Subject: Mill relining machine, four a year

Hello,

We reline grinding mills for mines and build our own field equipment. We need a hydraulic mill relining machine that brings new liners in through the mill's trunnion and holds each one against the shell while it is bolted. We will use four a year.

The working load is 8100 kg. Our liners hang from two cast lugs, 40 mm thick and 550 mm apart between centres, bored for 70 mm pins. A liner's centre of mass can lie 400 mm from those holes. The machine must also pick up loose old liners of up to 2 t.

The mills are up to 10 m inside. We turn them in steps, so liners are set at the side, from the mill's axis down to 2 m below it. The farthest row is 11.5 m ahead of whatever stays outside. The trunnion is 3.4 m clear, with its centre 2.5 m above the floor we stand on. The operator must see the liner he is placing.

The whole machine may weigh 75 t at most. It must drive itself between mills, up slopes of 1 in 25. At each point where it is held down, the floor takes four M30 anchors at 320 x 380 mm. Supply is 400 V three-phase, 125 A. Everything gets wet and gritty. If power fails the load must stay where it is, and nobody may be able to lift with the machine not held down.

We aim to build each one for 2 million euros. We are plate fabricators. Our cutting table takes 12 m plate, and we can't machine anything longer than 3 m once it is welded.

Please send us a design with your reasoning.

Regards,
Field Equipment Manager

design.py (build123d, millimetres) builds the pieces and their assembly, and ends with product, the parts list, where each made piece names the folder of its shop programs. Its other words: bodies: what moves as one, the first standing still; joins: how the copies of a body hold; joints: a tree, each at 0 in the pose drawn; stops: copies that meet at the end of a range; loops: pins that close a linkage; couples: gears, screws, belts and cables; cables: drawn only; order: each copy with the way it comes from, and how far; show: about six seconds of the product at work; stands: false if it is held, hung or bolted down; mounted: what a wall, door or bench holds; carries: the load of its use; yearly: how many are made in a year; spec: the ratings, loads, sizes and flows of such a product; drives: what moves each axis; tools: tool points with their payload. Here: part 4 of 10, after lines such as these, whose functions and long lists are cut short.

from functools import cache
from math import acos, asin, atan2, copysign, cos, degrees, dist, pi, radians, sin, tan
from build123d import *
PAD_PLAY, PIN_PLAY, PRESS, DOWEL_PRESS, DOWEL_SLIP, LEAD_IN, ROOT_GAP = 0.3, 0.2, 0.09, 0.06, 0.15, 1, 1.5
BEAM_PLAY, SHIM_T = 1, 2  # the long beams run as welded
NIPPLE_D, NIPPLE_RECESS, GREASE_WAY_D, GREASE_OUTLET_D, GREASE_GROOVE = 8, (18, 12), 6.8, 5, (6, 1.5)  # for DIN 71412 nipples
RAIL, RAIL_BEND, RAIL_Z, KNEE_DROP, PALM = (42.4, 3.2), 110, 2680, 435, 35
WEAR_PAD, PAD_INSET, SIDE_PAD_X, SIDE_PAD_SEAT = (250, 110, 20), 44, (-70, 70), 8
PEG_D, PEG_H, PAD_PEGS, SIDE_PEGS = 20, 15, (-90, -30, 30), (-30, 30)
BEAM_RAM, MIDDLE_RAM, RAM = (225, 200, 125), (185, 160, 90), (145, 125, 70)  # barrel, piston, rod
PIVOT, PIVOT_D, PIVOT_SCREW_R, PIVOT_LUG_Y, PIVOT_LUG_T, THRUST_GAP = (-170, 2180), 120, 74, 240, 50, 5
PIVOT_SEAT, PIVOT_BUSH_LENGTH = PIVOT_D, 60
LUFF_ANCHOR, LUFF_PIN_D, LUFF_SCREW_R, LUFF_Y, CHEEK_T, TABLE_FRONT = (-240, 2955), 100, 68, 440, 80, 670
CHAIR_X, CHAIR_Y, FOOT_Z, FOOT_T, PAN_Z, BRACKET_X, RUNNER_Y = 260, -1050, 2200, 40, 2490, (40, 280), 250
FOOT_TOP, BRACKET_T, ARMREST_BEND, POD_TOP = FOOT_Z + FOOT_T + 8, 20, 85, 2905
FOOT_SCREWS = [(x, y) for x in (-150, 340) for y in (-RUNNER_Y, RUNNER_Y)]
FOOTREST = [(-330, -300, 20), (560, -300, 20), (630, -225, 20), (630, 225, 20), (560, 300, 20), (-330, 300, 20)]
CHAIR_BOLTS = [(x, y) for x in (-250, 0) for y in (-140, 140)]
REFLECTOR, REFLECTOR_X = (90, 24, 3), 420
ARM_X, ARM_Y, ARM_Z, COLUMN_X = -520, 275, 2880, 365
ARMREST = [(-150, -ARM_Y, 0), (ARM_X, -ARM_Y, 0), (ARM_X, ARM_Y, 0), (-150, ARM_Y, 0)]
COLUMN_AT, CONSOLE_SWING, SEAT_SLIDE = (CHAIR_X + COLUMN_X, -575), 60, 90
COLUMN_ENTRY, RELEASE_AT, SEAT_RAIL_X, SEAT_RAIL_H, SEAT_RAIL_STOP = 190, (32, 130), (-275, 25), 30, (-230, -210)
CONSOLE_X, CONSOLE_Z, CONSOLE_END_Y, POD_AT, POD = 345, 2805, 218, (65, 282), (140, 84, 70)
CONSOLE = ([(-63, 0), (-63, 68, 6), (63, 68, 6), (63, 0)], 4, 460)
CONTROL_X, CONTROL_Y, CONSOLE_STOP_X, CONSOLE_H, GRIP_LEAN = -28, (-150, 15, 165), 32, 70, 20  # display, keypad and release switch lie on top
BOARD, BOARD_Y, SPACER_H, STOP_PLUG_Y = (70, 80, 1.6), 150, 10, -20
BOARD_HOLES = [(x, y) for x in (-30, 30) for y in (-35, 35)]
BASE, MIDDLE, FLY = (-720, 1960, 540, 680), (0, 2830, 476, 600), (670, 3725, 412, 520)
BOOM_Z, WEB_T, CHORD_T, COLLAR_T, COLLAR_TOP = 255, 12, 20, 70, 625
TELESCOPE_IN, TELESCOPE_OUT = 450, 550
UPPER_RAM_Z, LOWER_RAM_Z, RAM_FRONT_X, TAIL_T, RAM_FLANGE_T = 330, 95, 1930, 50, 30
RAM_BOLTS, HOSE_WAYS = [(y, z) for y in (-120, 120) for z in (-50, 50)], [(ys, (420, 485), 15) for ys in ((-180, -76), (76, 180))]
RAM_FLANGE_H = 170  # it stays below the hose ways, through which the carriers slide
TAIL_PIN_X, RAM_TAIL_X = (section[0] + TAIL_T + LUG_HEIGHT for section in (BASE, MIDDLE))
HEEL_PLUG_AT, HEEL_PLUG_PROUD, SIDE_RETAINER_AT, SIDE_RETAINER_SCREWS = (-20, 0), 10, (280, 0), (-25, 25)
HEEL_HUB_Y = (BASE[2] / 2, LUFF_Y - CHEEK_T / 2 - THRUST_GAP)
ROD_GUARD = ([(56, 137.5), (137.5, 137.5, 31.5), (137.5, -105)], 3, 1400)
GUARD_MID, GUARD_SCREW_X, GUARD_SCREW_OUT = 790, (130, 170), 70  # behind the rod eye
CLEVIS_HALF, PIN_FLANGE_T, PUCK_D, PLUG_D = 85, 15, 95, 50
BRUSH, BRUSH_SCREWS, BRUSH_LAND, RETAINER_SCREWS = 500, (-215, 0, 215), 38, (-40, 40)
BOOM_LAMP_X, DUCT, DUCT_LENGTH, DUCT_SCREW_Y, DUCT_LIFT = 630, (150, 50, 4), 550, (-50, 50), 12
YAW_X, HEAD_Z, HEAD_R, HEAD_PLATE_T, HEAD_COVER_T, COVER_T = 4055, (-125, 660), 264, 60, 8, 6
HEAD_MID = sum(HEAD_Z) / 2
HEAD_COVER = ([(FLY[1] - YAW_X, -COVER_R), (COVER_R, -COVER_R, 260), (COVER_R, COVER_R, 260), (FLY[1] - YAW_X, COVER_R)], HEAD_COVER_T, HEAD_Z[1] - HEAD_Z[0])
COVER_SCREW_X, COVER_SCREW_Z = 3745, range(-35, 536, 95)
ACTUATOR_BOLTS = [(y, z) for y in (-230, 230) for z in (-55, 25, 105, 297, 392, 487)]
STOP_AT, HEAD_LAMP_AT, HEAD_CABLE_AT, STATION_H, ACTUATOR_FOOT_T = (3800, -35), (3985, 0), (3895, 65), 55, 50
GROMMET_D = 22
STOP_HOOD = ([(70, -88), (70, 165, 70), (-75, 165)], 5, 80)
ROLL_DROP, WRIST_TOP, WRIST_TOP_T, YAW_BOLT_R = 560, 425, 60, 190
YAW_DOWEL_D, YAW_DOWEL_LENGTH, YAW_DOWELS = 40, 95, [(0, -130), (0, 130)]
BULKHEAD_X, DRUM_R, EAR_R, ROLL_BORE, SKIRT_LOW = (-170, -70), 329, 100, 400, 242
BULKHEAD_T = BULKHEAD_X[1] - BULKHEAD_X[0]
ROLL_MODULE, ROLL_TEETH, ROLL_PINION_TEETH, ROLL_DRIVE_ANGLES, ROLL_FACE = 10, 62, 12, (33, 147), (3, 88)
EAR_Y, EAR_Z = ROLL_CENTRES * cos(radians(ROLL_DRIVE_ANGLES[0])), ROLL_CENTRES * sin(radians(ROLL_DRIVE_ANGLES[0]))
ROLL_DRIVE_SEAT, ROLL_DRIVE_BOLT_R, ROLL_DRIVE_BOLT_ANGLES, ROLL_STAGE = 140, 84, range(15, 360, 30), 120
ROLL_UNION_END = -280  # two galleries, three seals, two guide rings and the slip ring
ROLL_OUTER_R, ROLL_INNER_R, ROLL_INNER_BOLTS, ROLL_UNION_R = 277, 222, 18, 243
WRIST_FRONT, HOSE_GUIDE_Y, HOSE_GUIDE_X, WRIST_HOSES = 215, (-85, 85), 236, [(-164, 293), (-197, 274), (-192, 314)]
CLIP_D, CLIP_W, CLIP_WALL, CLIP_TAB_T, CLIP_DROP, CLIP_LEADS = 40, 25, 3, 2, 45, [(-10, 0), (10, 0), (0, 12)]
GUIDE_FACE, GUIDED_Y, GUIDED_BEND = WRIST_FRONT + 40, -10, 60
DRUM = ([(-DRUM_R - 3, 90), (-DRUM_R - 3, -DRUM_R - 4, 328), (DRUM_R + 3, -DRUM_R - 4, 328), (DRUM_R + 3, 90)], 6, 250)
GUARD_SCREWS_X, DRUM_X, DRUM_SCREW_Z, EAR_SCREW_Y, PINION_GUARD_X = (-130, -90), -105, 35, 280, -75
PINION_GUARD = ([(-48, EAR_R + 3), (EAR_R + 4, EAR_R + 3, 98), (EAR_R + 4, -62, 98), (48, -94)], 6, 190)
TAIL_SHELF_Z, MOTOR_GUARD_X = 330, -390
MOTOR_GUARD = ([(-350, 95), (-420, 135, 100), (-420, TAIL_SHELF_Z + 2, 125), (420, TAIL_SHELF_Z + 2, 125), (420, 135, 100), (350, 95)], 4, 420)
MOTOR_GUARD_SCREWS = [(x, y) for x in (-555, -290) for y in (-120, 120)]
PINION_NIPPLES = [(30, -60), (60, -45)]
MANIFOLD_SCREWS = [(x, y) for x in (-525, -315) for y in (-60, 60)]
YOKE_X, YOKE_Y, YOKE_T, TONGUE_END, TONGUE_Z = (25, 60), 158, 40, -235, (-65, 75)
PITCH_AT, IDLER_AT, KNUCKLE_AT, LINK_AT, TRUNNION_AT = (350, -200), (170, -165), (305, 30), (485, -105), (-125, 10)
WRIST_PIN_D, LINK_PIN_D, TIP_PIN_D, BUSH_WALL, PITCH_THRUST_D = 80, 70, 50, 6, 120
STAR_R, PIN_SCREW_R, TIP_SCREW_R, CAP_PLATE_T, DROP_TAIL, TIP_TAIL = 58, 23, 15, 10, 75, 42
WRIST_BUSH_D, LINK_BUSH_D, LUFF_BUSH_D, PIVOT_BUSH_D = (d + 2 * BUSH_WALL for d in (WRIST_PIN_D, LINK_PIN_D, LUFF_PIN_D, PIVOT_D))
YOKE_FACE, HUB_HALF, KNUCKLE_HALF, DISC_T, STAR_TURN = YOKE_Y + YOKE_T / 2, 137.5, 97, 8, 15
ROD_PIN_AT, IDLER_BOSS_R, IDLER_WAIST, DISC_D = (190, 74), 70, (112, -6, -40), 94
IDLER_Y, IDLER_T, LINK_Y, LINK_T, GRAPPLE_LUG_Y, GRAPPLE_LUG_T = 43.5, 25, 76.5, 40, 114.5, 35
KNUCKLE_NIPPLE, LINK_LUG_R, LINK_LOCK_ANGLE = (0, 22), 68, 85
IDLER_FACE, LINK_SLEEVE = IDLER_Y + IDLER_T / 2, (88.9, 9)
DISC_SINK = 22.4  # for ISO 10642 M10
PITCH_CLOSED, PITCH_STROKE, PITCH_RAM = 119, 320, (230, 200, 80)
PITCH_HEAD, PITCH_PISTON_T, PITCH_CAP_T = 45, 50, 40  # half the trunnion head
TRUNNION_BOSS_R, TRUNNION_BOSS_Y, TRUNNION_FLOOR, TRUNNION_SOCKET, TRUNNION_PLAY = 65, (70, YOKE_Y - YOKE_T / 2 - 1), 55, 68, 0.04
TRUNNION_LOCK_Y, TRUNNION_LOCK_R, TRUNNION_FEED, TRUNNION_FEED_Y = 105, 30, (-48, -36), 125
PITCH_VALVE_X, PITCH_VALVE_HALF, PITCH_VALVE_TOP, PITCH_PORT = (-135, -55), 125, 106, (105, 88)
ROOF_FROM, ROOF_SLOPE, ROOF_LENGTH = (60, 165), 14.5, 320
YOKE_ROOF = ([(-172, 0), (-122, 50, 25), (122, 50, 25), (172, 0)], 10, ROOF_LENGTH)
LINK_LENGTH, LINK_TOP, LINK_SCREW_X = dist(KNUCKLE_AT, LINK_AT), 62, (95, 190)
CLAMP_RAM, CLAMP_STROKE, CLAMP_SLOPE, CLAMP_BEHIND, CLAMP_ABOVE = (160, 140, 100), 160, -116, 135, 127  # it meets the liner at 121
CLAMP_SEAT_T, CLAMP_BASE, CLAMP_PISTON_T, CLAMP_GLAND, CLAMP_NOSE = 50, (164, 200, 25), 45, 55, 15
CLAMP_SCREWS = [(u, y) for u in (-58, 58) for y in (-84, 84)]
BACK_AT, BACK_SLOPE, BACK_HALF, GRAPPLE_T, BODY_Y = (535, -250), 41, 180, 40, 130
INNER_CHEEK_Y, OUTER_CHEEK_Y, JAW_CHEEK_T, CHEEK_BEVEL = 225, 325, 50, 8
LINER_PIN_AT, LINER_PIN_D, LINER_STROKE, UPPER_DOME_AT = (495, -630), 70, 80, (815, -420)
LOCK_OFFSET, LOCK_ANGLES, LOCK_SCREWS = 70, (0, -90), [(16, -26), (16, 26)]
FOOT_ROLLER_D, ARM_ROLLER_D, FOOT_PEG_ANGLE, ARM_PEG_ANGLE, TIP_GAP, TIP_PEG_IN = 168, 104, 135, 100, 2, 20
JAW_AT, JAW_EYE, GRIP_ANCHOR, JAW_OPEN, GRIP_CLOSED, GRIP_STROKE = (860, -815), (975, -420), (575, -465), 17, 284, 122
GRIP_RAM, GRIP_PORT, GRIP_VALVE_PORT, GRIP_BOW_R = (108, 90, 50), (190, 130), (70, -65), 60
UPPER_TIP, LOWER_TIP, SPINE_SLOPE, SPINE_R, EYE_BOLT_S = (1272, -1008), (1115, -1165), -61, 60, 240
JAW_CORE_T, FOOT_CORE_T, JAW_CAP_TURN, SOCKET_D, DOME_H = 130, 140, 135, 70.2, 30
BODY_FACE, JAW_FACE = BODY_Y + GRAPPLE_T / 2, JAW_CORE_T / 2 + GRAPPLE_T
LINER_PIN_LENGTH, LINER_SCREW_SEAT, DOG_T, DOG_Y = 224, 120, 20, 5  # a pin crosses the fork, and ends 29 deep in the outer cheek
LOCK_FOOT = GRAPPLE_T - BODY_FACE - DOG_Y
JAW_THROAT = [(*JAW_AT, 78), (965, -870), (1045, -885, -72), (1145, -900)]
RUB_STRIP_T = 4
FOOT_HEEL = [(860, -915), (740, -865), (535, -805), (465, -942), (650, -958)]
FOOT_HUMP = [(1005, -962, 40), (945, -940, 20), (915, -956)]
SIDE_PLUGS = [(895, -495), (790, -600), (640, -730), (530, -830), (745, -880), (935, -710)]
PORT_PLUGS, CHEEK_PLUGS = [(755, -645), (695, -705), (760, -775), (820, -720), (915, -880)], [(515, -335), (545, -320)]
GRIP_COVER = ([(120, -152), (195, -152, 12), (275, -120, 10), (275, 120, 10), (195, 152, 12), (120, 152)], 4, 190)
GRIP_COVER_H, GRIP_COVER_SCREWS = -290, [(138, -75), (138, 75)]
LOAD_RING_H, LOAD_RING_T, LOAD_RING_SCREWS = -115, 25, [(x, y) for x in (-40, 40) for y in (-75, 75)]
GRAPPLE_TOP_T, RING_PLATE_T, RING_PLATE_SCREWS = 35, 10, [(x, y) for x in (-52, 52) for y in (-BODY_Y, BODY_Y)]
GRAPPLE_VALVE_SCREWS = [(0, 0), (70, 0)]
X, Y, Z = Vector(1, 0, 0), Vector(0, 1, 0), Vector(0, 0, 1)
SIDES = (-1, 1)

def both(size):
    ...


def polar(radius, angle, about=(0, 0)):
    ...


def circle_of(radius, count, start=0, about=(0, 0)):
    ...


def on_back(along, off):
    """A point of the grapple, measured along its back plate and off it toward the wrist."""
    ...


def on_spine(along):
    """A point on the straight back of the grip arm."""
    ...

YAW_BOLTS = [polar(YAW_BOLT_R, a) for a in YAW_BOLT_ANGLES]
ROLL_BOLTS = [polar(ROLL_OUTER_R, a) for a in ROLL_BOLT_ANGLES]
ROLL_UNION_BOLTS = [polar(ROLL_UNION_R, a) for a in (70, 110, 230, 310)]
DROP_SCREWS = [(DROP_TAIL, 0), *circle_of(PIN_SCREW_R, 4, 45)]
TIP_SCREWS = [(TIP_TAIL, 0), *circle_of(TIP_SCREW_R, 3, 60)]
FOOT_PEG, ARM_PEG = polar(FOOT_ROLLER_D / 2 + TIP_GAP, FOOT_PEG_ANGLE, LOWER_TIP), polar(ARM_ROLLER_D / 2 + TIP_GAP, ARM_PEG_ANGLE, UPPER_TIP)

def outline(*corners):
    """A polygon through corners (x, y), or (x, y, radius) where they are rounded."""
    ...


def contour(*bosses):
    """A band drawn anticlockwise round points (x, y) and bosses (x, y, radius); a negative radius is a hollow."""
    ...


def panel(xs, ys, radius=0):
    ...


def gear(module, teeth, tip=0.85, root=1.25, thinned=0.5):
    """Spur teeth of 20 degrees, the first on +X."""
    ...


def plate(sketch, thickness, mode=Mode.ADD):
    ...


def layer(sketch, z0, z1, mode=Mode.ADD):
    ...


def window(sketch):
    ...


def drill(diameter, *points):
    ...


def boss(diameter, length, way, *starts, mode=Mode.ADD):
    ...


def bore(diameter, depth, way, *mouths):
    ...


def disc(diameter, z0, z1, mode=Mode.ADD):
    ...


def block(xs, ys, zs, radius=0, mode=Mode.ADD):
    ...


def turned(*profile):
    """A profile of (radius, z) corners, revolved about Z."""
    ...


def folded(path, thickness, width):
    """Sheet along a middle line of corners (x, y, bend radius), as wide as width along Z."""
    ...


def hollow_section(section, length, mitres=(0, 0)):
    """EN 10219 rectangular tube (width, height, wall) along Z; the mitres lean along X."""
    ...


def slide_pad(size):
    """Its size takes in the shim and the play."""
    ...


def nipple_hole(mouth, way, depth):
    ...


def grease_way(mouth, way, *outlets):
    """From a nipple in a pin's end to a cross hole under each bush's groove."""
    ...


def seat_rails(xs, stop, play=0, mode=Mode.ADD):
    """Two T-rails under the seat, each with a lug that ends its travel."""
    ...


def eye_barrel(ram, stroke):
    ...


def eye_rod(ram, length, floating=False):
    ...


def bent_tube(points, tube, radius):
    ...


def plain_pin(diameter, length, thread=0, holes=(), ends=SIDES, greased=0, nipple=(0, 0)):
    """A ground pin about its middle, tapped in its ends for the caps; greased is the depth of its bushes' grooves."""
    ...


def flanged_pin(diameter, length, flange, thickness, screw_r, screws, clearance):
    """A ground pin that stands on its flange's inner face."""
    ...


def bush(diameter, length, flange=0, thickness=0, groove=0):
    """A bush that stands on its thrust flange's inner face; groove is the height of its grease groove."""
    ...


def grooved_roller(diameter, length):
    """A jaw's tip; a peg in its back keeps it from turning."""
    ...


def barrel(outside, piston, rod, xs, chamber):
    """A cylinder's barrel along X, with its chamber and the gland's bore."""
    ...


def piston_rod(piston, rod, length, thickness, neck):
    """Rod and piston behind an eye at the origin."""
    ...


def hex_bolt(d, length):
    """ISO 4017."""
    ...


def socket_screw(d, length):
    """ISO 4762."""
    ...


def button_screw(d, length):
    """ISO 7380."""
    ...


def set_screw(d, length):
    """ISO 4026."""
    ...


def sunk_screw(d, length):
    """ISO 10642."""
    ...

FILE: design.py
@cache
def make_head_plate():
    with BuildPart() as part:
        plate(panel(both(HEAD_R), HEAD_Z), HEAD_PLATE_T)
        window(panel(both(170), (370, 480), 40))  # way for hoses
        drill(24, *ACTUATOR_BOLTS)
        for s in SIDES:
            bore(10, 20, X * -s, *[(s * HEAD_R, z, COVER_SCREW_X - FLY[1] - HEAD_PLATE_T / 2) for z in COVER_SCREW_Z])
    return part.part


@cache
def make_fly_cylinder():
    return eye_barrel(RAM, TELESCOPE_IN + TELESCOPE_OUT)


@cache
def make_fly_cylinder_rod():
    return eye_rod(RAM, TELESCOPE_IN + TELESCOPE_OUT + 235)


@cache
def make_pad_peg():
    return set_screw(20, 35)


@cache
def make_side_pad():
    with BuildPart() as part:
        slide_pad(WEAR_PAD)
        with Locations(*[(x, 0, WEAR_PAD[2] - SHIM_T) for x in SIDE_PAD_X]):
            CounterBoreHole(5.5, 10, WEAR_PAD[2] - SIDE_PAD_SEAT)
    return part.part


@cache
def make_pad_screw():
    return button_screw(10, 20)


@cache
def make_middle_cylinder():
    with BuildPart() as part:
        block((0, RAM_FLANGE_T), both(RAM_FLANGE_H / 2), both(150))
        bore(22, RAM_FLANGE_T, X, *[(0, z, y) for y, z in RAM_BOLTS])
        barrel(*MIDDLE_RAM, (-205 - TELESCOPE_IN - TELESCOPE_OUT, RAM_FLANGE_T), (-165 - TELESCOPE_IN - TELESCOPE_OUT, -85))
    return part.part


@cache
def make_middle_cylinder_rod():
    # The barrel is bolted fast, so the eye floats: the pads guide the section, not the rod.
    return eye_rod(MIDDLE_RAM, MIDDLE[0] - TAIL_PIN_X + TELESCOPE_OUT + 165, floating=True)


@cache
def make_puck_plug():
    # Threaded M95 x 2: a pin spanner sets the puck's play, and the thread takes its thrust.
    with BuildPart() as part:
        disc(PUCK_D, 0, CHORD_T)
        chamfer(part.edges().filter_by(GeomType.CIRCLE), LEAD_IN)
        Hole(5.5)
        bore(5, 6, Z, *circle_of(34, 2, 90))
    return part.part


@cache
def make_puck():
    # Guides the fly section sideways
    with BuildPart() as part:
        disc(PUCK_D - 4, 0, (MIDDLE[2] - FLY[2]) / 2 + WEB_T - CHORD_T - PAD_PLAY)
        chamfer(part.edges().filter_by(GeomType.CIRCLE), LEAD_IN)
        Hole(5)
    return part.part


@cache
def make_puck_screw():
    return button_screw(10, 40)


@cache
def make_brush():
    with BuildPart() as part:
        extrude(Plane.XZ * outline((52, 0), (52, 6), (26, 6), (10, 55), (1, 55), (16, 0)), BRUSH / 2, both=True)
        drill(9, *[(BRUSH_LAND, y) for y in BRUSH_SCREWS])
    return part.part


@cache
def make_pad_retainer():
    with BuildPart() as part:
        plate(panel(both(75), (-18, 30), 4), 6)
        drill(9, *[(x, 0) for x in RETAINER_SCREWS])
    return part.part


@cache
def make_side_retainer():
    with BuildPart() as part:
        plate(panel((-16, 36), both(45), 4), 6)
        drill(9, *[(0, z) for z in SIDE_RETAINER_SCREWS])
    return part.part


@cache
def make_blanking_plug():
    with BuildPart() as part:
        disc(PLUG_D + PRESS, -8, 0)
        disc(PLUG_D + 4, 0, 0.8)
        disc(22, -4, 0.8, Mode.SUBTRACT)
    return part.part


@cache
def make_inclinometer():
    with BuildPart() as part:
        block(both(30), both(30), (0, 30), 6)
        disc(8, -8, 0)
    return part.part


@cache
def make_duct_spacer():
    # Lifts the duct clear of the base collar, which it passes over
    with BuildPart() as part:
        plate(panel(both(COLLAR_T / 2), both(DUCT[0] / 2 - 8), 5), DUCT_LIFT)
        drill(9, *[(0, y) for y in DUCT_SCREW_Y])
    return part.part


@cache
def make_pipe_duct():
    with BuildPart() as part:
        hollow_section(DUCT, DUCT_LENGTH)
        bore(9, DUCT[2], Y, *[(y, -DUCT[1] / 2, (DUCT_LENGTH - COLLAR_T) / 2) for y in DUCT_SCREW_Y])
        bore(18, DUCT[2], -Y, *[(y, DUCT[1] / 2, (DUCT_LENGTH - COLLAR_T) / 2) for y in DUCT_SCREW_Y])
    return part.part


@cache
def make_pivot_bush():
    return bush(PIVOT_D, PIVOT_BUSH_LENGTH, 160, THRUST_GAP - PAD_PLAY, groove=PIVOT_BUSH_LENGTH / 2)


# ---------------------------------------------------------------- Luff pins and guards
@cache
def make_pivot_pin():
    end = LUFF_Y + CHEEK_T / 2
    length = end - PIVOT_LUG_Y + PIVOT_LUG_T / 2
    with BuildPart() as part:
        add(flanged_pin(PIVOT_D, length, 170, PIN_FLANGE_T, PIVOT_SCREW_R, 4, 11), rotation=(0, 0, 90))
        grease_way((0, 0, length), -Z, end - HEEL_HUB_Y[1] + PIVOT_BUSH_LENGTH / 2, end - HEEL_HUB_Y[0] - PIVOT_BUSH_LENGTH / 2)
    return part.part


@cache
def make_pin_screw():
    return socket_screw(10, 30)


@cache
def make_clevis_pin():
    with BuildPart() as part:
        add(flanged_pin(LUFF_PIN_D, 2 * CLEVIS_HALF, 160, PIN_FLANGE_T, LUFF_SCREW_R, 4, 11), rotation=(0, 0, 90))
        grease_way((0, 0, -PIN_FLANGE_T), Z, PIN_FLANGE_T + CLEVIS_HALF)
    return part.part


@cache
def make_rod_guard():
    with BuildPart() as part:
        folded(*ROD_GUARD)
        bore(9, 3, Y, *[(GUARD_SCREW_OUT, 136, s * (GUARD_MID - x)) for s in SIDES for x in GUARD_SCREW_X])
    return part.part


# ---------------------------------------------------------------- Operator's station
@cache
def make_footrest_frame():
    with BuildPart() as part:
        plate(outline(*FOOTREST), FOOT_T)
        for xs in ((-300, -20), (0, 280), (300, 440), (460, 600)):
            for y in range(-225, 200, 117):
                window(panel(xs, (y, y + 97), 12))
        drill(9, *FOOT_SCREWS)
    return part.part


@cache
def make_footrest_plate():
    with BuildPart() as part:
        plate(outline(*FOOTREST), 8)
        drill(9, *FOOT_SCREWS)
    return part.part


@cache
def make_reflector():
    length, width, thickness = REFLECTOR
    with BuildPart() as part:
        layer(contour(*[(x, 0, width / 2) for x in both((length - width) / 2)]), 0, thickness)
    return part.part


@cache
def make_chair_post():
    with BuildPart() as part:
        hollow_section((80, 80, 5), PAN_Z - 10 - FOOT_TOP)
    return part.part


@cache
def make_chair_pan():
    with BuildPart() as part:
        plate(outline((ARM_X - 45, -50, 20), (-300, -195, 20), (40, -195, 20), (40, 195, 20), (-300, 195, 20), (ARM_X - 45, 50, 20)), 10)
        drill(11, *CHAIR_BOLTS)
    return part.part


@cache
def make_armrest_post():
    with BuildPart() as part:
        hollow_section((40, 80, 4), ARM_Z - RAIL[0] / 2 - PAN_Z)
    return part.part


@cache
def make_armrest():
    return bent_tube(ARMREST, RAIL, ARMREST_BEND)


@cache
def make_arm_plate():
    with BuildPart() as part:
        plate(panel(both(125), both(38), 30), 6)
    return part.part


@cache
def make_seat_suspension():
    with BuildPart() as part:
        block((-295, 30), both(190), (0, 100), 40)
        for z in (12, 44, 76):
            with BuildPart():
                block((-320, 60), both(220), (z, z + 18), 60)
                chamfer(edges().filter_by(Axis.Z, reverse=True), 7)
        block((-400, 100), both(175), (0, 6), mode=Mode.SUBTRACT)
        seat_rails((-400, 100), (SEAT_RAIL_STOP[0], SEAT_RAIL_STOP[1] + SEAT_SLIDE), 0.1, Mode.SUBTRACT)
    return part.part


@cache
def make_seat_rail():
    with BuildPart() as part:
        block(SEAT_RAIL_X, both(CHAIR_BOLTS[-1][1]), (0, 4))
        seat_rails(SEAT_RAIL_X, SEAT_RAIL_STOP)
        bore(10, 22, Z, *[(*p, 0) for p in CHAIR_BOLTS])
    return part.part


@cache
def make_seat_cushion():
    with BuildPart() as part:
        plate(outline((-330, 0, 30), (80, 0, 30), (90, 100, 45), (-150, 85, 300), (-330, 95, 30)), 470)
        fillet(part.edges().filter_by(Axis.Z, reverse=True), 25)
    return part.part


@cache
def make_seat_back():
    with BuildPart() as part:
        plate(outline((-370, 60, 30), (-230, 60, 30), (-240, 230, 300), (-340, 480, 35), (-425, 470, 35)), 460)
        fillet(part.edges().filter_by(Axis.Z, reverse=True), 25)
        boss(800, 600, (-0.25, 1, 0), (160, 0, 0), mode=Mode.SUBTRACT)
        bore(808, 6, (-0.25, 1, 0), *[(160 - 0.25 * z, z, 0) for z in (300, 350)])  # seams
        add(make_seat_cushion(), mode=Mode.SUBTRACT)
    return part.part


@cache
def make_board_spacer():
    with BuildPart() as part:
        with BuildSketch():
            RegularPolygon(2.75, 6, major_radius=False)
        extrude(amount=SPACER_H)
        disc(3, -6, 0)
        bore(3, 7, -Z, (0, 0, SPACER_H))
    return part.part


@cache
def make_console_board():
    # Fuses the 24 V and makes 5 V for the joysticks
    with BuildPart() as part:
        block(both(BOARD[0] / 2), both(BOARD[1] / 2), (0, BOARD[2]))
        drill(3.2, *BOARD_HOLES)
    return part.part


@cache
def make_board_screw():
    return socket_screw(3, 6)


@cache
def make_console_cover():
    with BuildPart() as part:
        folded(*CONSOLE)
        bore(6.6, 4, Y, *[(0, 66, z) for z in both(CONSOLE_END_Y)])
        bore(8, 4, Y, *[(x, 66, -y) for x, y in ((CONSOLE_STOP_X, 0), RELEASE_AT, *[(CONTROL_X, y) for y in CONTROL_Y])])
    return part.part


@cache
def make_display():
    with BuildPart() as part:
        block(both(55), both(28), (0, 22), 6)
        block(both(46), both(21), (21, 22), 2, Mode.SUBTRACT)
        disc(8, -8, 0)
    return part.part


@cache
def make_keypad():
    # Start, reset, horn and lamps, and the joysticks' mode: beam, crane or wrist
    with BuildPart() as part:
        block(both(90), both(28), (0, 16), 6)
        boss(20, 2, Z, *[(x, y, 16) for x in range(-70, 71, 28) for y in both(13)])
        disc(8, -8, 0)
    return part.part


@cache
def make_release_switch():
    # Must be held down in its shroud to draw the liner pins or open the grip.
    with BuildPart() as part:
        turned((0, -8), (4, -8), (4, 0), (20, 0), (20, 30), (16, 30), (16, 16), (12, 16), (12, 22), (0, 22))
    return part.part


@cache
def make_stop_button():
    with BuildPart() as part:
        turned((0, -8), (4, -8), (4, 0), (16, 0), (16, 22), (24, 22), (24, 40, 9), (0, 40))
    return part.part


@cache
def make_joystick():
    lean = Pos(0, 0, 30) * Rot(0, GRIP_LEAN, 0)
    with BuildPart() as part:
        turned((0, -22), (8, -22), (8, 0), (42, 0), (42, 14), (28, 22), (34, 32), (18, 48), (0, 48))
        with BuildPart(mode=Mode.PRIVATE) as grip:
            turned((0, 0), (13, 0), (21, 60, 80), (17, 125), (0, 125))
        add(lean * grip.part)
        with Locations(lean * Pos(10, 0, 135)):
            head = Box(78, 56, 42, mode=Mode.PRIVATE)
        add(head.solid().fillet(16, head.edges()))
    return part.part


@cache
def make_balloon_lamp():
    with BuildPart() as part:
        turned((0, -12), (6, -12), (6, 0), (40, 0), (40, 40), (100, 40), (100, 60), (415, 70, 220), (415, 520, 220), (0, 530))
    return part.part


@cache
def make_work_lamp():
    with BuildPart() as part:
        revolve(Plane.XZ * outline((-35, 62), (25, 62), (25, 118), (-35, 112, 45)), Axis((0, 0, 62), X))
        disc(24, 0, 20)
        disc(8, -8, 0)
    return part.part


@cache
def make_lamp_lens():
    with BuildPart() as part:
        boss(106, 6, X, (25, 0, 62))
    return part.part


# ---------------------------------------------------------------- Head
@cache
def make_yaw_actuator():
    with BuildPart() as part:
        foot = FLY[1] + HEAD_PLATE_T - YAW_X
        disc(400, -95, 480)
        block((foot, foot + ACTUATOR_FOOT_T), both(255), (-95, 520))
        block((foot, -150), both(110), (-95, 340))
        block((foot, foot + ACTUATOR_FOOT_T), both(180), (360, 520), mode=Mode.SUBTRACT)
        disc(250.2, -95, 480, Mode.SUBTRACT)
        disc(330.2, -20.1, 400.1, Mode.SUBTRACT)
        bore(26, ACTUATOR_FOOT_T, X, *[(foot, *p) for p in ACTUATOR_BOLTS])
    return part.part


@cache
def make_yaw_shaft():
    with BuildPart() as part:
        disc(430, WRIST_TOP - ROLL_DROP, -96)
        drill(20, *YAW_BOLTS)
        drill(YAW_DOWEL_D + DOWEL_SLIP, *YAW_DOWELS)
        disc(250, -96, 480)
        disc(330, -20, 400)
        drill(110, (0, 0))
    return part.part


@cache
def make_head_cover():
    with BuildPart() as part:
        folded(*HEAD_COVER)
        for s in SIDES:
            bore(11, HEAD_COVER_T, Y * s, *[(COVER_SCREW_X - YAW_X, s * HEAD_R, z - HEAD_MID) for z in COVER_SCREW_Z])
        bore(8, HEAD_COVER_T, -Y, *[(x - YAW_X, -HEAD_R, z - HEAD_MID) for x, z in (STOP_AT, HEAD_LAMP_AT)])
        bore(GROMMET_D, HEAD_COVER_T, -Y, (HEAD_CABLE_AT[0] - YAW_X, -HEAD_R, HEAD_CABLE_AT[1] - HEAD_MID))
    return part.part


@cache
def make_head_lid():
    with BuildPart() as part:
        plate(outline(*HEAD_COVER[0]), COVER_T)
    return part.part


@cache
def make_stop_hood():
    with BuildPart() as part:
        folded(*STOP_HOOD)
    return part.part


@cache
def make_guard_bolt():
    return hex_bolt(10, 20)


@cache
def make_grommet():
    with BuildPart() as part:
        r = GROMMET_D / 2
        turned((7, -HEAD_COVER_T - 3), (r - 1, -HEAD_COVER_T - 3), (r + 1.5, -HEAD_COVER_T), (r, -HEAD_COVER_T), (r, 0), (14, 0), (14, 3), (7, 3))
    return part.part


@cache
def make_stop_station():
    with BuildPart() as part:
        block(both(42), both(78), (0, STATION_H - 10), 14)
        disc(80, STATION_H - 10, STATION_H)
        disc(8, -8, 0)
        bore(8, 12, -Z, (0, 0, STATION_H))
    return part.part


# ---------------------------------------------------------------- Wrist housing and roll
@cache
def make_wrist_top():
    with BuildPart() as part:
        plate(panel((-240, WRIST_FRONT), both(255), 10), WRIST_TOP_T)
        drill(110, (0, 0))
        drill(22, *YAW_BOLTS)
        drill(YAW_DOWEL_D, *YAW_DOWELS)
        bore(8, 25, -X, *[(WRIST_FRONT, y, 0) for y in HOSE_GUIDE_Y])
    return part.part


@cache
def make_bulkhead():
    with BuildPart() as part:
        layer(outline((-DRUM_R, EAR_Z), (-DRUM_R, -DRUM_R, DRUM_R - 1), (DRUM_R, -DRUM_R, DRUM_R - 1), (DRUM_R, EAR_Z)), *BULKHEAD_X)
        layer(contour((-EAR_Y, EAR_Z, EAR_R), (EAR_Y, EAR_Z, EAR_R)), *BULKHEAD_X)
        block(both(215 - ROOT_GAP), (EAR_Z, WRIST_TOP - WRIST_TOP_T), BULKHEAD_X)
        drill(ROLL_BORE, (0, 0))
        bore(20, 45, -Z, *[(*p, BULKHEAD_X[1]) for p in circle_of(ROLL_INNER_R, ROLL_INNER_BOLTS)])
        bore(10, 25, Z, *[(*p, BULKHEAD_X[0]) for p in ROLL_UNION_BOLTS])
        drill(26, *WRIST_HOSES)
        for s, angle in zip((1, -1), ROLL_DRIVE_ANGLES):
            drill(ROLL_DRIVE_SEAT, (s * EAR_Y, EAR_Z))
            bore(12, 28, Z, *[(*polar(ROLL_DRIVE_BOLT_R, angle + a, (s * EAR_Y, EAR_Z)), BULKHEAD_X[0]) for a in ROLL_DRIVE_BOLT_ANGLES])
            bore(10, 20, X * -s, *[(s * DRUM_R, DRUM_SCREW_Z, x) for x in GUARD_SCREWS_X])
            bore(10, 20, -Y, *[(s * EAR_SCREW_Y, EAR_Z + EAR_R, x) for x in GUARD_SCREWS_X])
    return part.part


@cache
def make_wrist_skirt():
    with BuildPart() as part:
        top, ear = WRIST_TOP - WRIST_TOP_T, EAR_Z + EAR_R + 2 * ROOT_GAP
        plate(outline((-175, top), (-175, ear), (BULKHEAD_X[1], ear), (BULKHEAD_X[1], SKIRT_LOW), (100, SKIRT_LOW, 20), (150, 280, 40), (205, 290, 15), (205, top)), 40)
    return part.part


@cache
def make_tail_shelf():
    # Carries the wrist's valves and the motor guard
    with BuildPart() as part:
        plate(panel((-585, BULKHEAD_X[0]), both(150)), 20)
        window(panel((-225, BULKHEAD_X[0] + 30), both(75), 20))
        drill(10, *MOTOR_GUARD_SCREWS, *MANIFOLD_SCREWS)
    return part.part


@cache
def make_yaw_dowel():
    return plain_pin(YAW_DOWEL_D + PIN_PLAY + DOWEL_PRESS, YAW_DOWEL_LENGTH)


@cache
def make_yaw_bolt():
    return socket_screw(20, 90)


@cache
def make_roll_race():
    with BuildPart() as part:
        turned((ROLL_BORE / 2, 0), (245, 0), (245, 28), (257, 40), (245, 52), (245, 70), (ROLL_BORE / 2, 70))
        drill(22, *circle_of(ROLL_INNER_R, ROLL_INNER_BOLTS))
    return part.part


@cache
def make_roll_ring():
    with BuildPart() as part:
        layer(gear(ROLL_MODULE, ROLL_TEETH, tip=0.7), ROLL_FACE[0], YOKE_X[0] - BULKHEAD_X[1])
        revolve(Plane.XZ * outline((0, 0), (245.15, 0), (245.15, 28), (257.15, 40), (245.15, 52), (245.15, 100), (0, 100)), Axis.Z, mode=Mode.SUBTRACT)
        bore(20, 45, -Z, *[(*p, 95) for p in ROLL_BOLTS])
    return part.part


@cache
def make_roll_race_bolt():
    return socket_screw(20, 100)


@cache
def make_roll_drive():
    spigot = ROLL_DRIVE_SEAT / 2 - 0.1
    with BuildPart() as part:
        turned((0, -420), (56, -420), (56, -290), (69, -280), (69, -ROLL_STAGE), (98, -ROLL_STAGE), (98, 0), (spigot, 0), (spigot, BULKHEAD_T - 5), (42.6, BULKHEAD_T - 5), (42.6, -80), (0, -80))
        drill(14, *[polar(ROLL_DRIVE_BOLT_R, a) for a in ROLL_DRIVE_BOLT_ANGLES])
    return part.part


@cache
def make_roll_pinion():
    with BuildPart() as part:
        layer(gear(ROLL_MODULE, ROLL_PINION_TEETH), *[BULKHEAD_T + z for z in ROLL_FACE])
        disc(85, -79.9, BULKHEAD_T + ROLL_FACE[0])
    return part.part


@cache
def make_roll_drive_bolt():
    return socket_screw(12, 140)


@cache
def make_roll_union_stator():
    with BuildPart() as part:
        disc(514, ROLL_UNION_END, BULKHEAD_X[0])
        drill(456.2, (0, 0))
        drill(11, *ROLL_UNION_BOLTS)
    return part.part

@cache
def make_roll_union_rotor():
    with BuildPart() as part:
        disc(456, ROLL_UNION_END - 5, BULKHEAD_X[0] - 1)
        drill(ROLL_BORE, (0, 0))
        for ys in ((-210, -140), (140, 210)):
            block(ys, both(25), (TONGUE_END - 15, TONGUE_END))
        drill(14, *[(y, 0) for y in both(YOKE_Y)])
    return part.part


@cache
def make_union_screw():
    return socket_screw(10, 130)


@cache
def make_manifold_screw():
    return socket_screw(10, 80)


@cache
def make_wrist_manifold():
    with BuildPart() as part:
        block((-540, -300), both(80), (-60, 0), 6)
        boss(36, 260, Y, *[(x, -130, -30) for x in (-485, -440, -395)])
        drill(11, *MANIFOLD_SCREWS)
    return part.part


# ---------------------------------------------------------------- Yoke and pitch linkage
@cache
def make_yoke_flange():
    with BuildPart() as part:
        disc(620, *YOKE_X)
        window(panel(both(YOKE_FACE - YOKE_T), (-180, 150), 70))
        window(panel(both(YOKE_FACE + ROOT_GAP), (TONGUE_Z[0] - ROOT_GAP, TONGUE_Z[1] + ROOT_GAP), 3))
        drill(22, *ROLL_BOLTS)
    return part.part


@cache
def make_yoke_side():
    with BuildPart() as part:
        tongue = [(YOKE_X[1], TONGUE_Z[1]), (TONGUE_END, TONGUE_Z[1]), (TONGUE_END, TONGUE_Z[0]), (YOKE_X[1], TONGUE_Z[0])]
        plate(contour(*tongue, (YOKE_X[1], -240), (*PITCH_AT, 80), (395, -10, -80), polar(ROOF_LENGTH, -ROOF_SLOPE, ROOF_FROM), ROOF_FROM), YOKE_T)
        drill(WRIST_PIN_D, IDLER_AT, PITCH_AT)
        drill(LINK_BUSH_D, TRUNNION_AT)
        drill(10, *circle_of(STAR_R, 4, STAR_TURN, IDLER_AT), *circle_of(STAR_R, 4, STAR_TURN, PITCH_AT))
        bore(12, 30, X, (TONGUE_END, 0, 0))
    return part.part


@cache
def make_yoke_roof():
    with BuildPart() as part:
        folded(*YOKE_ROOF)
    return part.part


@cache
def make_idler_hub():
    with BuildPart() as part:
        Cylinder(60, 2 * HUB_HALF)
        Hole(WRIST_BUSH_D / 2)
        chamfer(part.edges().filter_by(GeomType.CIRCLE), LEAD_IN)
    return part.part


@cache
def make_idler_arm():
    with BuildPart() as part:
        plate(contour((*IDLER_AT, 72), (385, -165, -120), (*KNUCKLE_AT, IDLER_BOSS_R), (*ROD_PIN_AT, IDLER_BOSS_R), IDLER_WAIST), IDLER_T)
        drill(120.4, IDLER_AT)
        drill(WRIST_PIN_D, ROD_PIN_AT)
        drill(LINK_PIN_D, KNUCKLE_AT)
    return part.part


@cache
def make_idler_bush():
    return bush(WRIST_PIN_D, 60, groove=HUB_HALF - GRAPPLE_LUG_Y)


@cache
def make_pitch_cylinder():
    bottom = -PITCH_HEAD - PITCH_STROKE - PITCH_PISTON_T
    with BuildPart() as part:
        for s in SIDES:
            boss(2 * TRUNNION_BOSS_R, TRUNNION_BOSS_Y[1] - TRUNNION_BOSS_Y[0], Z * s, (0, 0, s * TRUNNION_BOSS_Y[0]))
        block(PITCH_VALVE_X, (0, PITCH_VALVE_TOP), both(PITCH_VALVE_HALF), 6)
        barrel(*PITCH_RAM, (bottom - PITCH_CAP_T, PITCH_HEAD), (bottom, -PITCH_HEAD))
        bore(PITCH_RAM[2] + 10, 5, X, (PITCH_HEAD, 0, 0))
        for s in SIDES:
            bore(TRUNNION_SOCKET, TRUNNION_BOSS_Y[1] - TRUNNION_FLOOR, Z * s, (0, 0, s * TRUNNION_FLOOR))
            bore(12, TRUNNION_BOSS_R, Y, (0, 0, s * TRUNNION_LOCK_Y))
            bore(*NIPPLE_RECESS, -X, (*TRUNNION_FEED, s * TRUNNION_FEED_Y))
            nipple_hole((*TRUNNION_FEED, s * TRUNNION_FEED_Y), X, -TRUNNION_FEED[0])
    return part.part


@cache
def make_pitch_rod():
    with BuildPart() as part:
        piston_rod(*PITCH_RAM[1:], PITCH_CLOSED + PITCH_HEAD + PITCH_STROKE + PITCH_PISTON_T, PITCH_PISTON_T, IDLER_BOSS_R + 2)
        plate(contour((0, 0, IDLER_BOSS_R - 2), (-IDLER_BOSS_R - 3, 45), (-IDLER_BOSS_R - 3, -45)), 2 * IDLER_Y - IDLER_T - 1)
        drill(WRIST_PIN_D, (0, 0))
    return part.part


@cache
def make_push_link():
    with BuildPart() as part:
        plate(contour((0, 0, LINK_TOP), (95, -115, -86), (LINK_LENGTH, 0, LINK_TOP)), LINK_T)
        drill(LINK_BUSH_D, (0, 0), (LINK_LENGTH, 0))
        bore(8, 20, -Y, *[(x, LINK_TOP, 0) for x in LINK_SCREW_X])
    return part.part


@cache
def make_link_bush():
    return bush(LINK_PIN_D, LINK_T, groove=LINK_T / 2)


@cache
def make_knuckle_pin():
    return plain_pin(LINK_PIN_D, 2 * KNUCKLE_HALF, 10, [(0, 0)], greased=KNUCKLE_HALF - LINK_Y, nipple=KNUCKLE_NIPPLE)


@cache
def make_pin_disc():
    with BuildPart() as part:
        disc(DISC_D, 0, DISC_T)
        with Locations((0, 0, DISC_T)):
            CounterSinkHole(5.5, DISC_SINK / 2, counter_sink_angle=90)
        drill(15, KNUCKLE_NIPPLE)
    return part.part


@cache
def make_rod_pin():
    # The rod's eye turns on it in a self-lubricating bush
    return plain_pin(WRIST_PIN_D, 2 * IDLER_FACE, 10, [(0, 0)])


@cache
def make_disc_screw():
    return sunk_screw(10, 25)


@cache
def make_pitch_pin():
    return plain_pin(WRIST_PIN_D, 2 * YOKE_FACE, 10, circle_of(PIN_SCREW_R, 4, 45), greased=YOKE_FACE - GRAPPLE_LUG_Y)


@cache
def make_trunnion_pin():
    shank, journal, mouth = (TRUNNION_SOCKET - TRUNNION_PLAY) / 2, (LINK_PIN_D - PIN_PLAY) / 2, TRUNNION_BOSS_Y[1]
    with BuildPart(mode=Mode.PRIVATE) as blank:
        turned((0, TRUNNION_FLOOR), (shank - LEAD_IN, TRUNNION_FLOOR), (shank, TRUNNION_FLOOR + LEAD_IN), (shank, mouth), (journal, mouth + LEAD_IN),
               (journal, YOKE_FACE - LEAD_IN), (journal - LEAD_IN, YOKE_FACE), (0, YOKE_FACE))
    with BuildPart() as part:
        add(blank.part, rotation=(0, 0, 90))
        grease_way((0, 0, YOKE_FACE), -Z, YOKE_FACE - YOKE_Y, YOKE_FACE - TRUNNION_FEED_Y)
        bore(13, shank - TRUNNION_LOCK_R, X, (TRUNNION_LOCK_R, 0, TRUNNION_LOCK_Y))
    return part.part


@cache
def make_roll_bolt():
    return hex_bolt(20, 70)


@cache
def make_roll_drum():
    with BuildPart() as part:
        folded(*DRUM)
        for s in SIDES:
            bore(11, COVER_T, X * s, *[(s * DRUM_R, DRUM_SCREW_Z, x - DRUM_X) for x in GUARD_SCREWS_X])
    return part.part


@cache
def make_drum_strap():
    # Fends off knocks from the hoses under the motor guard.
    with BuildPart() as part:
        plate(outline((-400, 50), (-370, -30, 30), (-60, -30, 20), (-60, 30, 20), (-240, 30), (-260, 50)), COVER_T)
        drill(11, *[(x, 0) for x in GUARD_SCREWS_X])
    return part.part


@cache
def make_pinion_guard():
    with BuildPart() as part:
        folded(*PINION_GUARD)
        bore(11, COVER_T, Y, *[(EAR_SCREW_Y - EAR_Y, EAR_R, s * (x - PINION_GUARD_X)) for s in SIDES for x in GUARD_SCREWS_X])
    return part.part


@cache
def make_pinion_guard_end():
    with BuildPart() as part:
        plate(outline(*PINION_GUARD[0], (8, -94), (-48, 0)), COVER_T)
        drill(NIPPLE_D, *PINION_NIPPLES)
    return part.part


@cache
def make_motor_guard():
    with BuildPart() as part:
        folded(*MOTOR_GUARD)
        bore(11, MOTOR_GUARD[1], Y, *[(y, TAIL_SHELF_Z, x - MOTOR_GUARD_X) for x, y in MOTOR_GUARD_SCREWS])
    return part.part


@cache
def make_motor_guard_end():
    with BuildPart() as part:
        plate(outline(*MOTOR_GUARD[0]), MOTOR_GUARD[1])
    return part.part


@cache
def make_hose_guide():
    with BuildPart() as part:
        plate(outline((0, -110), (40, -110), (40, -60), (90, -50, 25), (90, 50, 25), (40, 60), (40, 110), (0, 110)), 30)
        window(panel((-20, 42), both(44), 12))
        bore(9, 40, X, *[(0, y, 0) for y in HOSE_GUIDE_Y])
    return part.part


@cache
def make_hose_clip():
    with BuildPart() as part:
        boss(CLIP_D + 2 * CLIP_WALL, CLIP_W, Y, (HOSE_GUIDE_X, -CLIP_W / 2, -CLIP_DROP))
        block((GUIDE_FACE, GUIDE_FACE + CLIP_TAB_T), both(CLIP_W / 2), (-CLIP_DROP, CLIP_W / 2))
        bore(CLIP_D, CLIP_W, Y, (HOSE_GUIDE_X, -CLIP_W / 2, -CLIP_DROP))
        bore(8.5, CLIP_TAB_T, X, (GUIDE_FACE, 0, 0))
    return part.part


# ---------------------------------------------------------------- Grapple
@cache
def make_grapple_back():
    with BuildPart() as part:
        plate(panel(both(BACK_HALF), both(BODY_FACE)), GRAPPLE_T)
        drill(44, (-120, 0))  # way for hoses
        bore(10, 25, Z, *[(*p, -GRAPPLE_T / 2) for p in GRAPPLE_VALVE_SCREWS])
    return part.part


@cache
def make_grapple_lug():
    with BuildPart() as part:
        plate(contour(on_back(-170, 0), on_back(140, 0), (*LINK_AT, LINK_LUG_R), (*PITCH_AT, 66)), GRAPPLE_LUG_T)
        drill(WRIST_BUSH_D, PITCH_AT)
        drill(LINK_PIN_D, LINK_AT)
        bore(12, LINK_LUG_R, (*polar(1, LINK_LOCK_ANGLE), 0), (*LINK_AT, 0))
    return part.part


@cache
def make_grapple_side():
    with BuildPart() as part:
        seat = BACK_HALF - RING_PLATE_T - GRAPPLE_TOP_T
        shoulder = [on_back(BACK_HALF - 20, -193), on_back(seat, -193), on_back(seat, -GRAPPLE_T), on_back(-BACK_HALF, -GRAPPLE_T)]
        plate(contour(*shoulder, (435, -740, 25), (515, -850), (740, -905), (880, -805, 115), (968, -690), (935, -470)), GRAPPLE_T)
        drill(WRIST_PIN_D, JAW_AT)
        drill(LINK_BUSH_D, LINER_PIN_AT)
        drill(TIP_PIN_D, GRIP_ANCHOR)
        drill(8, *SIDE_PLUGS)
        drill(10, *PORT_PLUGS)
        drill(10, polar(DROP_TAIL, JAW_CAP_TURN, JAW_AT), *[on_back(s, GRIP_COVER_H + h) for s, h in GRIP_COVER_SCREWS])
        drill(9, *[polar(y, a + 90, polar(LOCK_OFFSET + x, a, LINER_PIN_AT)) for a in LOCK_ANGLES for x, y in LOCK_SCREWS])
    return part.part


@cache
def make_rub_strip():
    # Takes the arm's side thrust.
    with BuildPart() as part:
        plate(outline((890, -480), (920, -700), (990, -700, 8), (960, -480, 8)), RUB_STRIP_T)
    return part.part


@cache
def make_grapple_top():
    with BuildPart() as part:
        plate(panel(both(75), both(BODY_FACE)), GRAPPLE_TOP_T)
        drill(20, *LOAD_RING_SCREWS)
        bore(10, 20, -Z, *[(*p, GRAPPLE_TOP_T / 2) for p in RING_PLATE_SCREWS])
    return part.part


@cache
def make_foot_side():
    with BuildPart() as part:
        plate(contour(*FOOT_HEEL, (*LOWER_TIP, 60), (1085, -1065), (955, -985)), GRAPPLE_T)
        drill(TIP_PIN_D, LOWER_TIP)
        drill(6, polar(TIP_TAIL, JAW_CAP_TURN, LOWER_TIP))
    return part.part


@cache
def make_foot_core():
    with BuildPart() as part:
        plate(outline(*FOOT_HEEL, (1015, -1168), *[polar(s, FOOT_PEG_ANGLE - 90, FOOT_PEG) for s in (-25, 35)], *FOOT_HUMP), FOOT_CORE_T)
        bore(PEG_D, 40, (*polar(1, FOOT_PEG_ANGLE), 0), (*FOOT_PEG, 0))
    return part.part


@cache
def make_cheek_spacer():
    with BuildPart() as part:
        plate(outline(*[(*on_back(s, h), 15) for s, h in ((-165, -45), (-165, -100), (-40, -135), (90, -150), (90, -45))]), JAW_CHEEK_T)
    return part.part


@cache
def make_grapple_cheek():
    with BuildPart() as part:
        plate(contour((380, -420, 80), (*LINER_PIN_AT, 72), (605, -490, -85), (805, -415, 72), (640, -270, 115), (470, -310, 85)), JAW_CHEEK_T)
        chamfer(part.edges().filter_by(Axis.Z, reverse=True), CHEEK_BEVEL)
        drill(SOCKET_D, LINER_PIN_AT, UPPER_DOME_AT)
        drill(8, *CHEEK_PLUGS)
    return part.part


@cache
def make_pitch_bush():
    flange = YOKE_Y - YOKE_T / 2 - GRAPPLE_LUG_Y - GRAPPLE_LUG_T / 2 - SHIM_T - PAD_PLAY
    return bush(WRIST_PIN_D, GRAPPLE_LUG_T, PITCH_THRUST_D, flange, groove=GRAPPLE_LUG_T / 2)


@cache
def make_pitch_shim():
    # Picked from 0.3 to 4 thick once yoke and grapple are measured, for 0.3 of end play a side
    with BuildPart() as part:
        Cylinder(PITCH_THRUST_D / 2, SHIM_T)
        drill(WRIST_PIN_D + 1, (0, 0))
    return part.part


@cache
def make_liner_pin_bush():
    return bush(LINER_PIN_D, GRAPPLE_T, 96, 8)


@cache
def make_grapple_manifold():
    # Works the grip, the liner pins and the clamp
    with BuildPart() as part:
        block((-40, 90), both(95), (-60, 0), 6)
        drill(11, *GRAPPLE_VALVE_SCREWS)
    return part.part


@cache
def make_lock_cylinder():
    with BuildPart() as part:
        block(both(28), both(36), (LOCK_FOOT, -3), 8)
        disc(36, LOCK_FOOT + 10, LOCK_FOOT + 22 + LINER_STROKE, Mode.SUBTRACT)
        disc(20.2, -15, 0, Mode.SUBTRACT)
        bore(8, 25, Z, *[(*p, LOCK_FOOT) for p in LOCK_SCREWS])
    return part.part


@cache
def make_lock_rod():
    with BuildPart() as part:
        disc(35.8, LOCK_FOOT + 10, LOCK_FOOT + 22)
        disc(20, LOCK_FOOT + 22, 0)
        disc(12, 0, DOG_T)
    return part.part


@cache
def make_pin_dog():
    # Ties a liner pin to its cylinder
    with BuildPart() as part:
        plate(contour((0, 0, 34), (LOCK_OFFSET, 0, 26)), DOG_T)
        drill(12, (0, 0), (LOCK_OFFSET, 0))
    return part.part


@cache
def make_liner_pin():
    with BuildPart() as part:
        r = (LINER_PIN_D - PIN_PLAY) / 2
        turned((6.75, 0), (r - LEAD_IN, 0), (r, LEAD_IN), (r, LINER_PIN_LENGTH - 6), (r - 5, LINER_PIN_LENGTH), (6.75, LINER_PIN_LENGTH))
        bore(22, LINER_PIN_LENGTH - LINER_SCREW_SEAT, -Z, (0, 0, LINER_PIN_LENGTH))
    return part.part


@cache
def make_clamp_seat():
    # Leads the clamp's thrust into the grapple's sides and back
    with BuildPart() as part:
        plate(panel(both(CLAMP_BASE[0] / 2), both(BODY_FACE - GRAPPLE_T)), CLAMP_SEAT_T)
        bore(12, 30, -Z, *[(*p, CLAMP_SEAT_T / 2) for p in CLAMP_SCREWS])
    return part.part


@cache
def make_clamp_cylinder():
    length, width, base = CLAMP_BASE
    gland = base + CLAMP_PISTON_T + CLAMP_STROKE
    with BuildPart() as part:
        plate(panel((0, base), both(length / 2)), width)
        barrel(*CLAMP_RAM, (base, gland + CLAMP_GLAND), (base, gland))
        bore(13.5, base, X, *[(0, *p) for p in CLAMP_SCREWS])
    return part.part


@cache
def make_clamp_ram():
    # Its hardened end is the reaction foot
    length = CLAMP_PISTON_T + CLAMP_STROKE + CLAMP_GLAND + CLAMP_NOSE
    with BuildPart() as part:
        boss(CLAMP_RAM[2], length, X, (0, 0, 0))
        chamfer(part.edges().sort_by(Axis.X)[-1], 8)
        boss(CLAMP_RAM[1] - PIN_PLAY, CLAMP_PISTON_T, X, (0, 0, 0))
    return part.part


@cache
def make_socket_dome():
    with BuildPart() as part:
        seat = (SOCKET_D + PRESS) / 2
        turned((10, -20), (seat - LEAD_IN, -20), (seat, LEAD_IN - 20), (seat, 0), (50, 0), (50, DOME_H, 22), (10, DOME_H))
    return part.part


@cache
def make_dome_plug():
    return socket_screw(20, 30)


@cache
def make_foot_roller():
    return grooved_roller(FOOT_ROLLER_D, FOOT_CORE_T - PAD_PLAY)


@cache
def make_foot_pin():
    return plain_pin(TIP_PIN_D, FOOT_CORE_T + 2 * GRAPPLE_T, 6, TIP_SCREWS[1:])


@cache
def make_tip_cap():
    with BuildPart() as part:
        plate(contour((0, 0, 38), (TIP_TAIL, 0, 16)), 6)
        drill(6.6, *TIP_SCREWS)
        drill(9, (0, 0))
    return part.part


@cache
def make_tip_screw():
    return button_screw(6, 16)


@cache
def make_grip_cylinder():
    with BuildPart() as part:
        disc(80, *both(BODY_FACE - GRAPPLE_T - 1))
        barrel(*GRIP_RAM, (30, 232), (55, 80 + GRIP_STROKE))
        drill(TIP_PIN_D, (0, 0))
    return part.part


@cache
def make_grip_rod():
    with BuildPart() as part:
        piston_rod(*GRIP_RAM[1:], GRIP_CLOSED - 55, 25, 30)
        disc(96, *both(JAW_CORE_T / 2 - 1))
        drill(TIP_PIN_D, (0, 0))
    return part.part


@cache
def make_grip_anchor_pin():
    return plain_pin(TIP_PIN_D, 2 * BODY_FACE, 10, [(0, 0)])


@cache
def make_arm_core():
    with BuildPart() as part:
        plate(contour(*JAW_THROAT, *[polar(s, ARM_PEG_ANGLE - 90, ARM_PEG) for s in (-48, 28)], on_spine(620), on_spine(95), (1000, -495), (915, -500)), JAW_CORE_T)
        drill(WRIST_BUSH_D, JAW_AT)
        bore(PEG_D, 40, (*polar(1, ARM_PEG_ANGLE), 0), (*ARM_PEG, 0))
        bore(16, 32, (*polar(1, SPINE_SLOPE - 90), 0), (*on_spine(EYE_BOLT_S), 0))
    return part.part


@cache
def make_arm_side():
    with BuildPart() as part:
        plate(contour(*JAW_THROAT, (*UPPER_TIP, 55), on_spine(630), (*JAW_EYE, SPINE_R)), GRAPPLE_T)
        drill(WRIST_BUSH_D, JAW_AT)
        drill(TIP_PIN_D, JAW_EYE, UPPER_TIP)
        drill(6, polar(TIP_TAIL, JAW_CAP_TURN, UPPER_TIP))
        bore(12, SPINE_R - 20, (*polar(1, SPINE_SLOPE - 90), 0), (*on_spine(0), 0))
    return part.part


@cache
def make_arm_bush():
    return bush(WRIST_PIN_D, GRAPPLE_T, 120, BODY_FACE - GRAPPLE_T - JAW_FACE - PAD_PLAY, groove=GRAPPLE_T / 2)


@cache
def make_arm_roller():
    return grooved_roller(ARM_ROLLER_D, JAW_CORE_T - PAD_PLAY)


@cache
def make_arm_pin():
    return plain_pin(TIP_PIN_D, 2 * JAW_FACE, 6, TIP_SCREWS[1:])


@cache
def make_eye_pin():
    return plain_pin(TIP_PIN_D, 2 * JAW_FACE)


@cache
def make_eye_pin_screw():
    return set_screw(12, 35)


@cache
def make_lifting_eye():
    with BuildPart() as part:
        with Locations(Pos(0, 0, 40) * Rot(90, 0, 0)):
            Torus(28, 8)
        disc(38, 0, 11)
        disc(16, -24, 0)
    return part.part


@cache
def make_arm_pivot_pin():
    return plain_pin(WRIST_PIN_D, 2 * BODY_FACE, 10, DROP_SCREWS[1:], greased=BODY_FACE - JAW_FACE + GRAPPLE_T / 2)


@cache
def make_ring_plate():
    with BuildPart() as part:
        plate(panel(both(73), both(BODY_FACE), 8), RING_PLATE_T)
        drill(22, *LOAD_RING_SCREWS)
        drill(11, *RING_PLATE_SCREWS)
    return part.part


@cache
def make_load_ring():
    with BuildPart() as part:
        for y in both(75):
            block(both(62), (y - 26, y + 26), (0, LOAD_RING_T), 16)
        boss(40, 170, Y, (0, -85, 30))
        with Locations(Pos(0, 0, 66) * Rot(0, 90, 0)):
            Torus(38, 13)
        drill(22, *LOAD_RING_SCREWS)
    return part.part


@cache
def make_grip_cover():
    with BuildPart() as part:
        folded(*GRIP_COVER)
        for way in SIDES:
            bore(11, GRIP_COVER[1], Y * way, *[(s, way * BODY_FACE, h) for s, h in GRIP_COVER_SCREWS])
        bore(14, 10, X, (270, 0, -30))
    return part.part
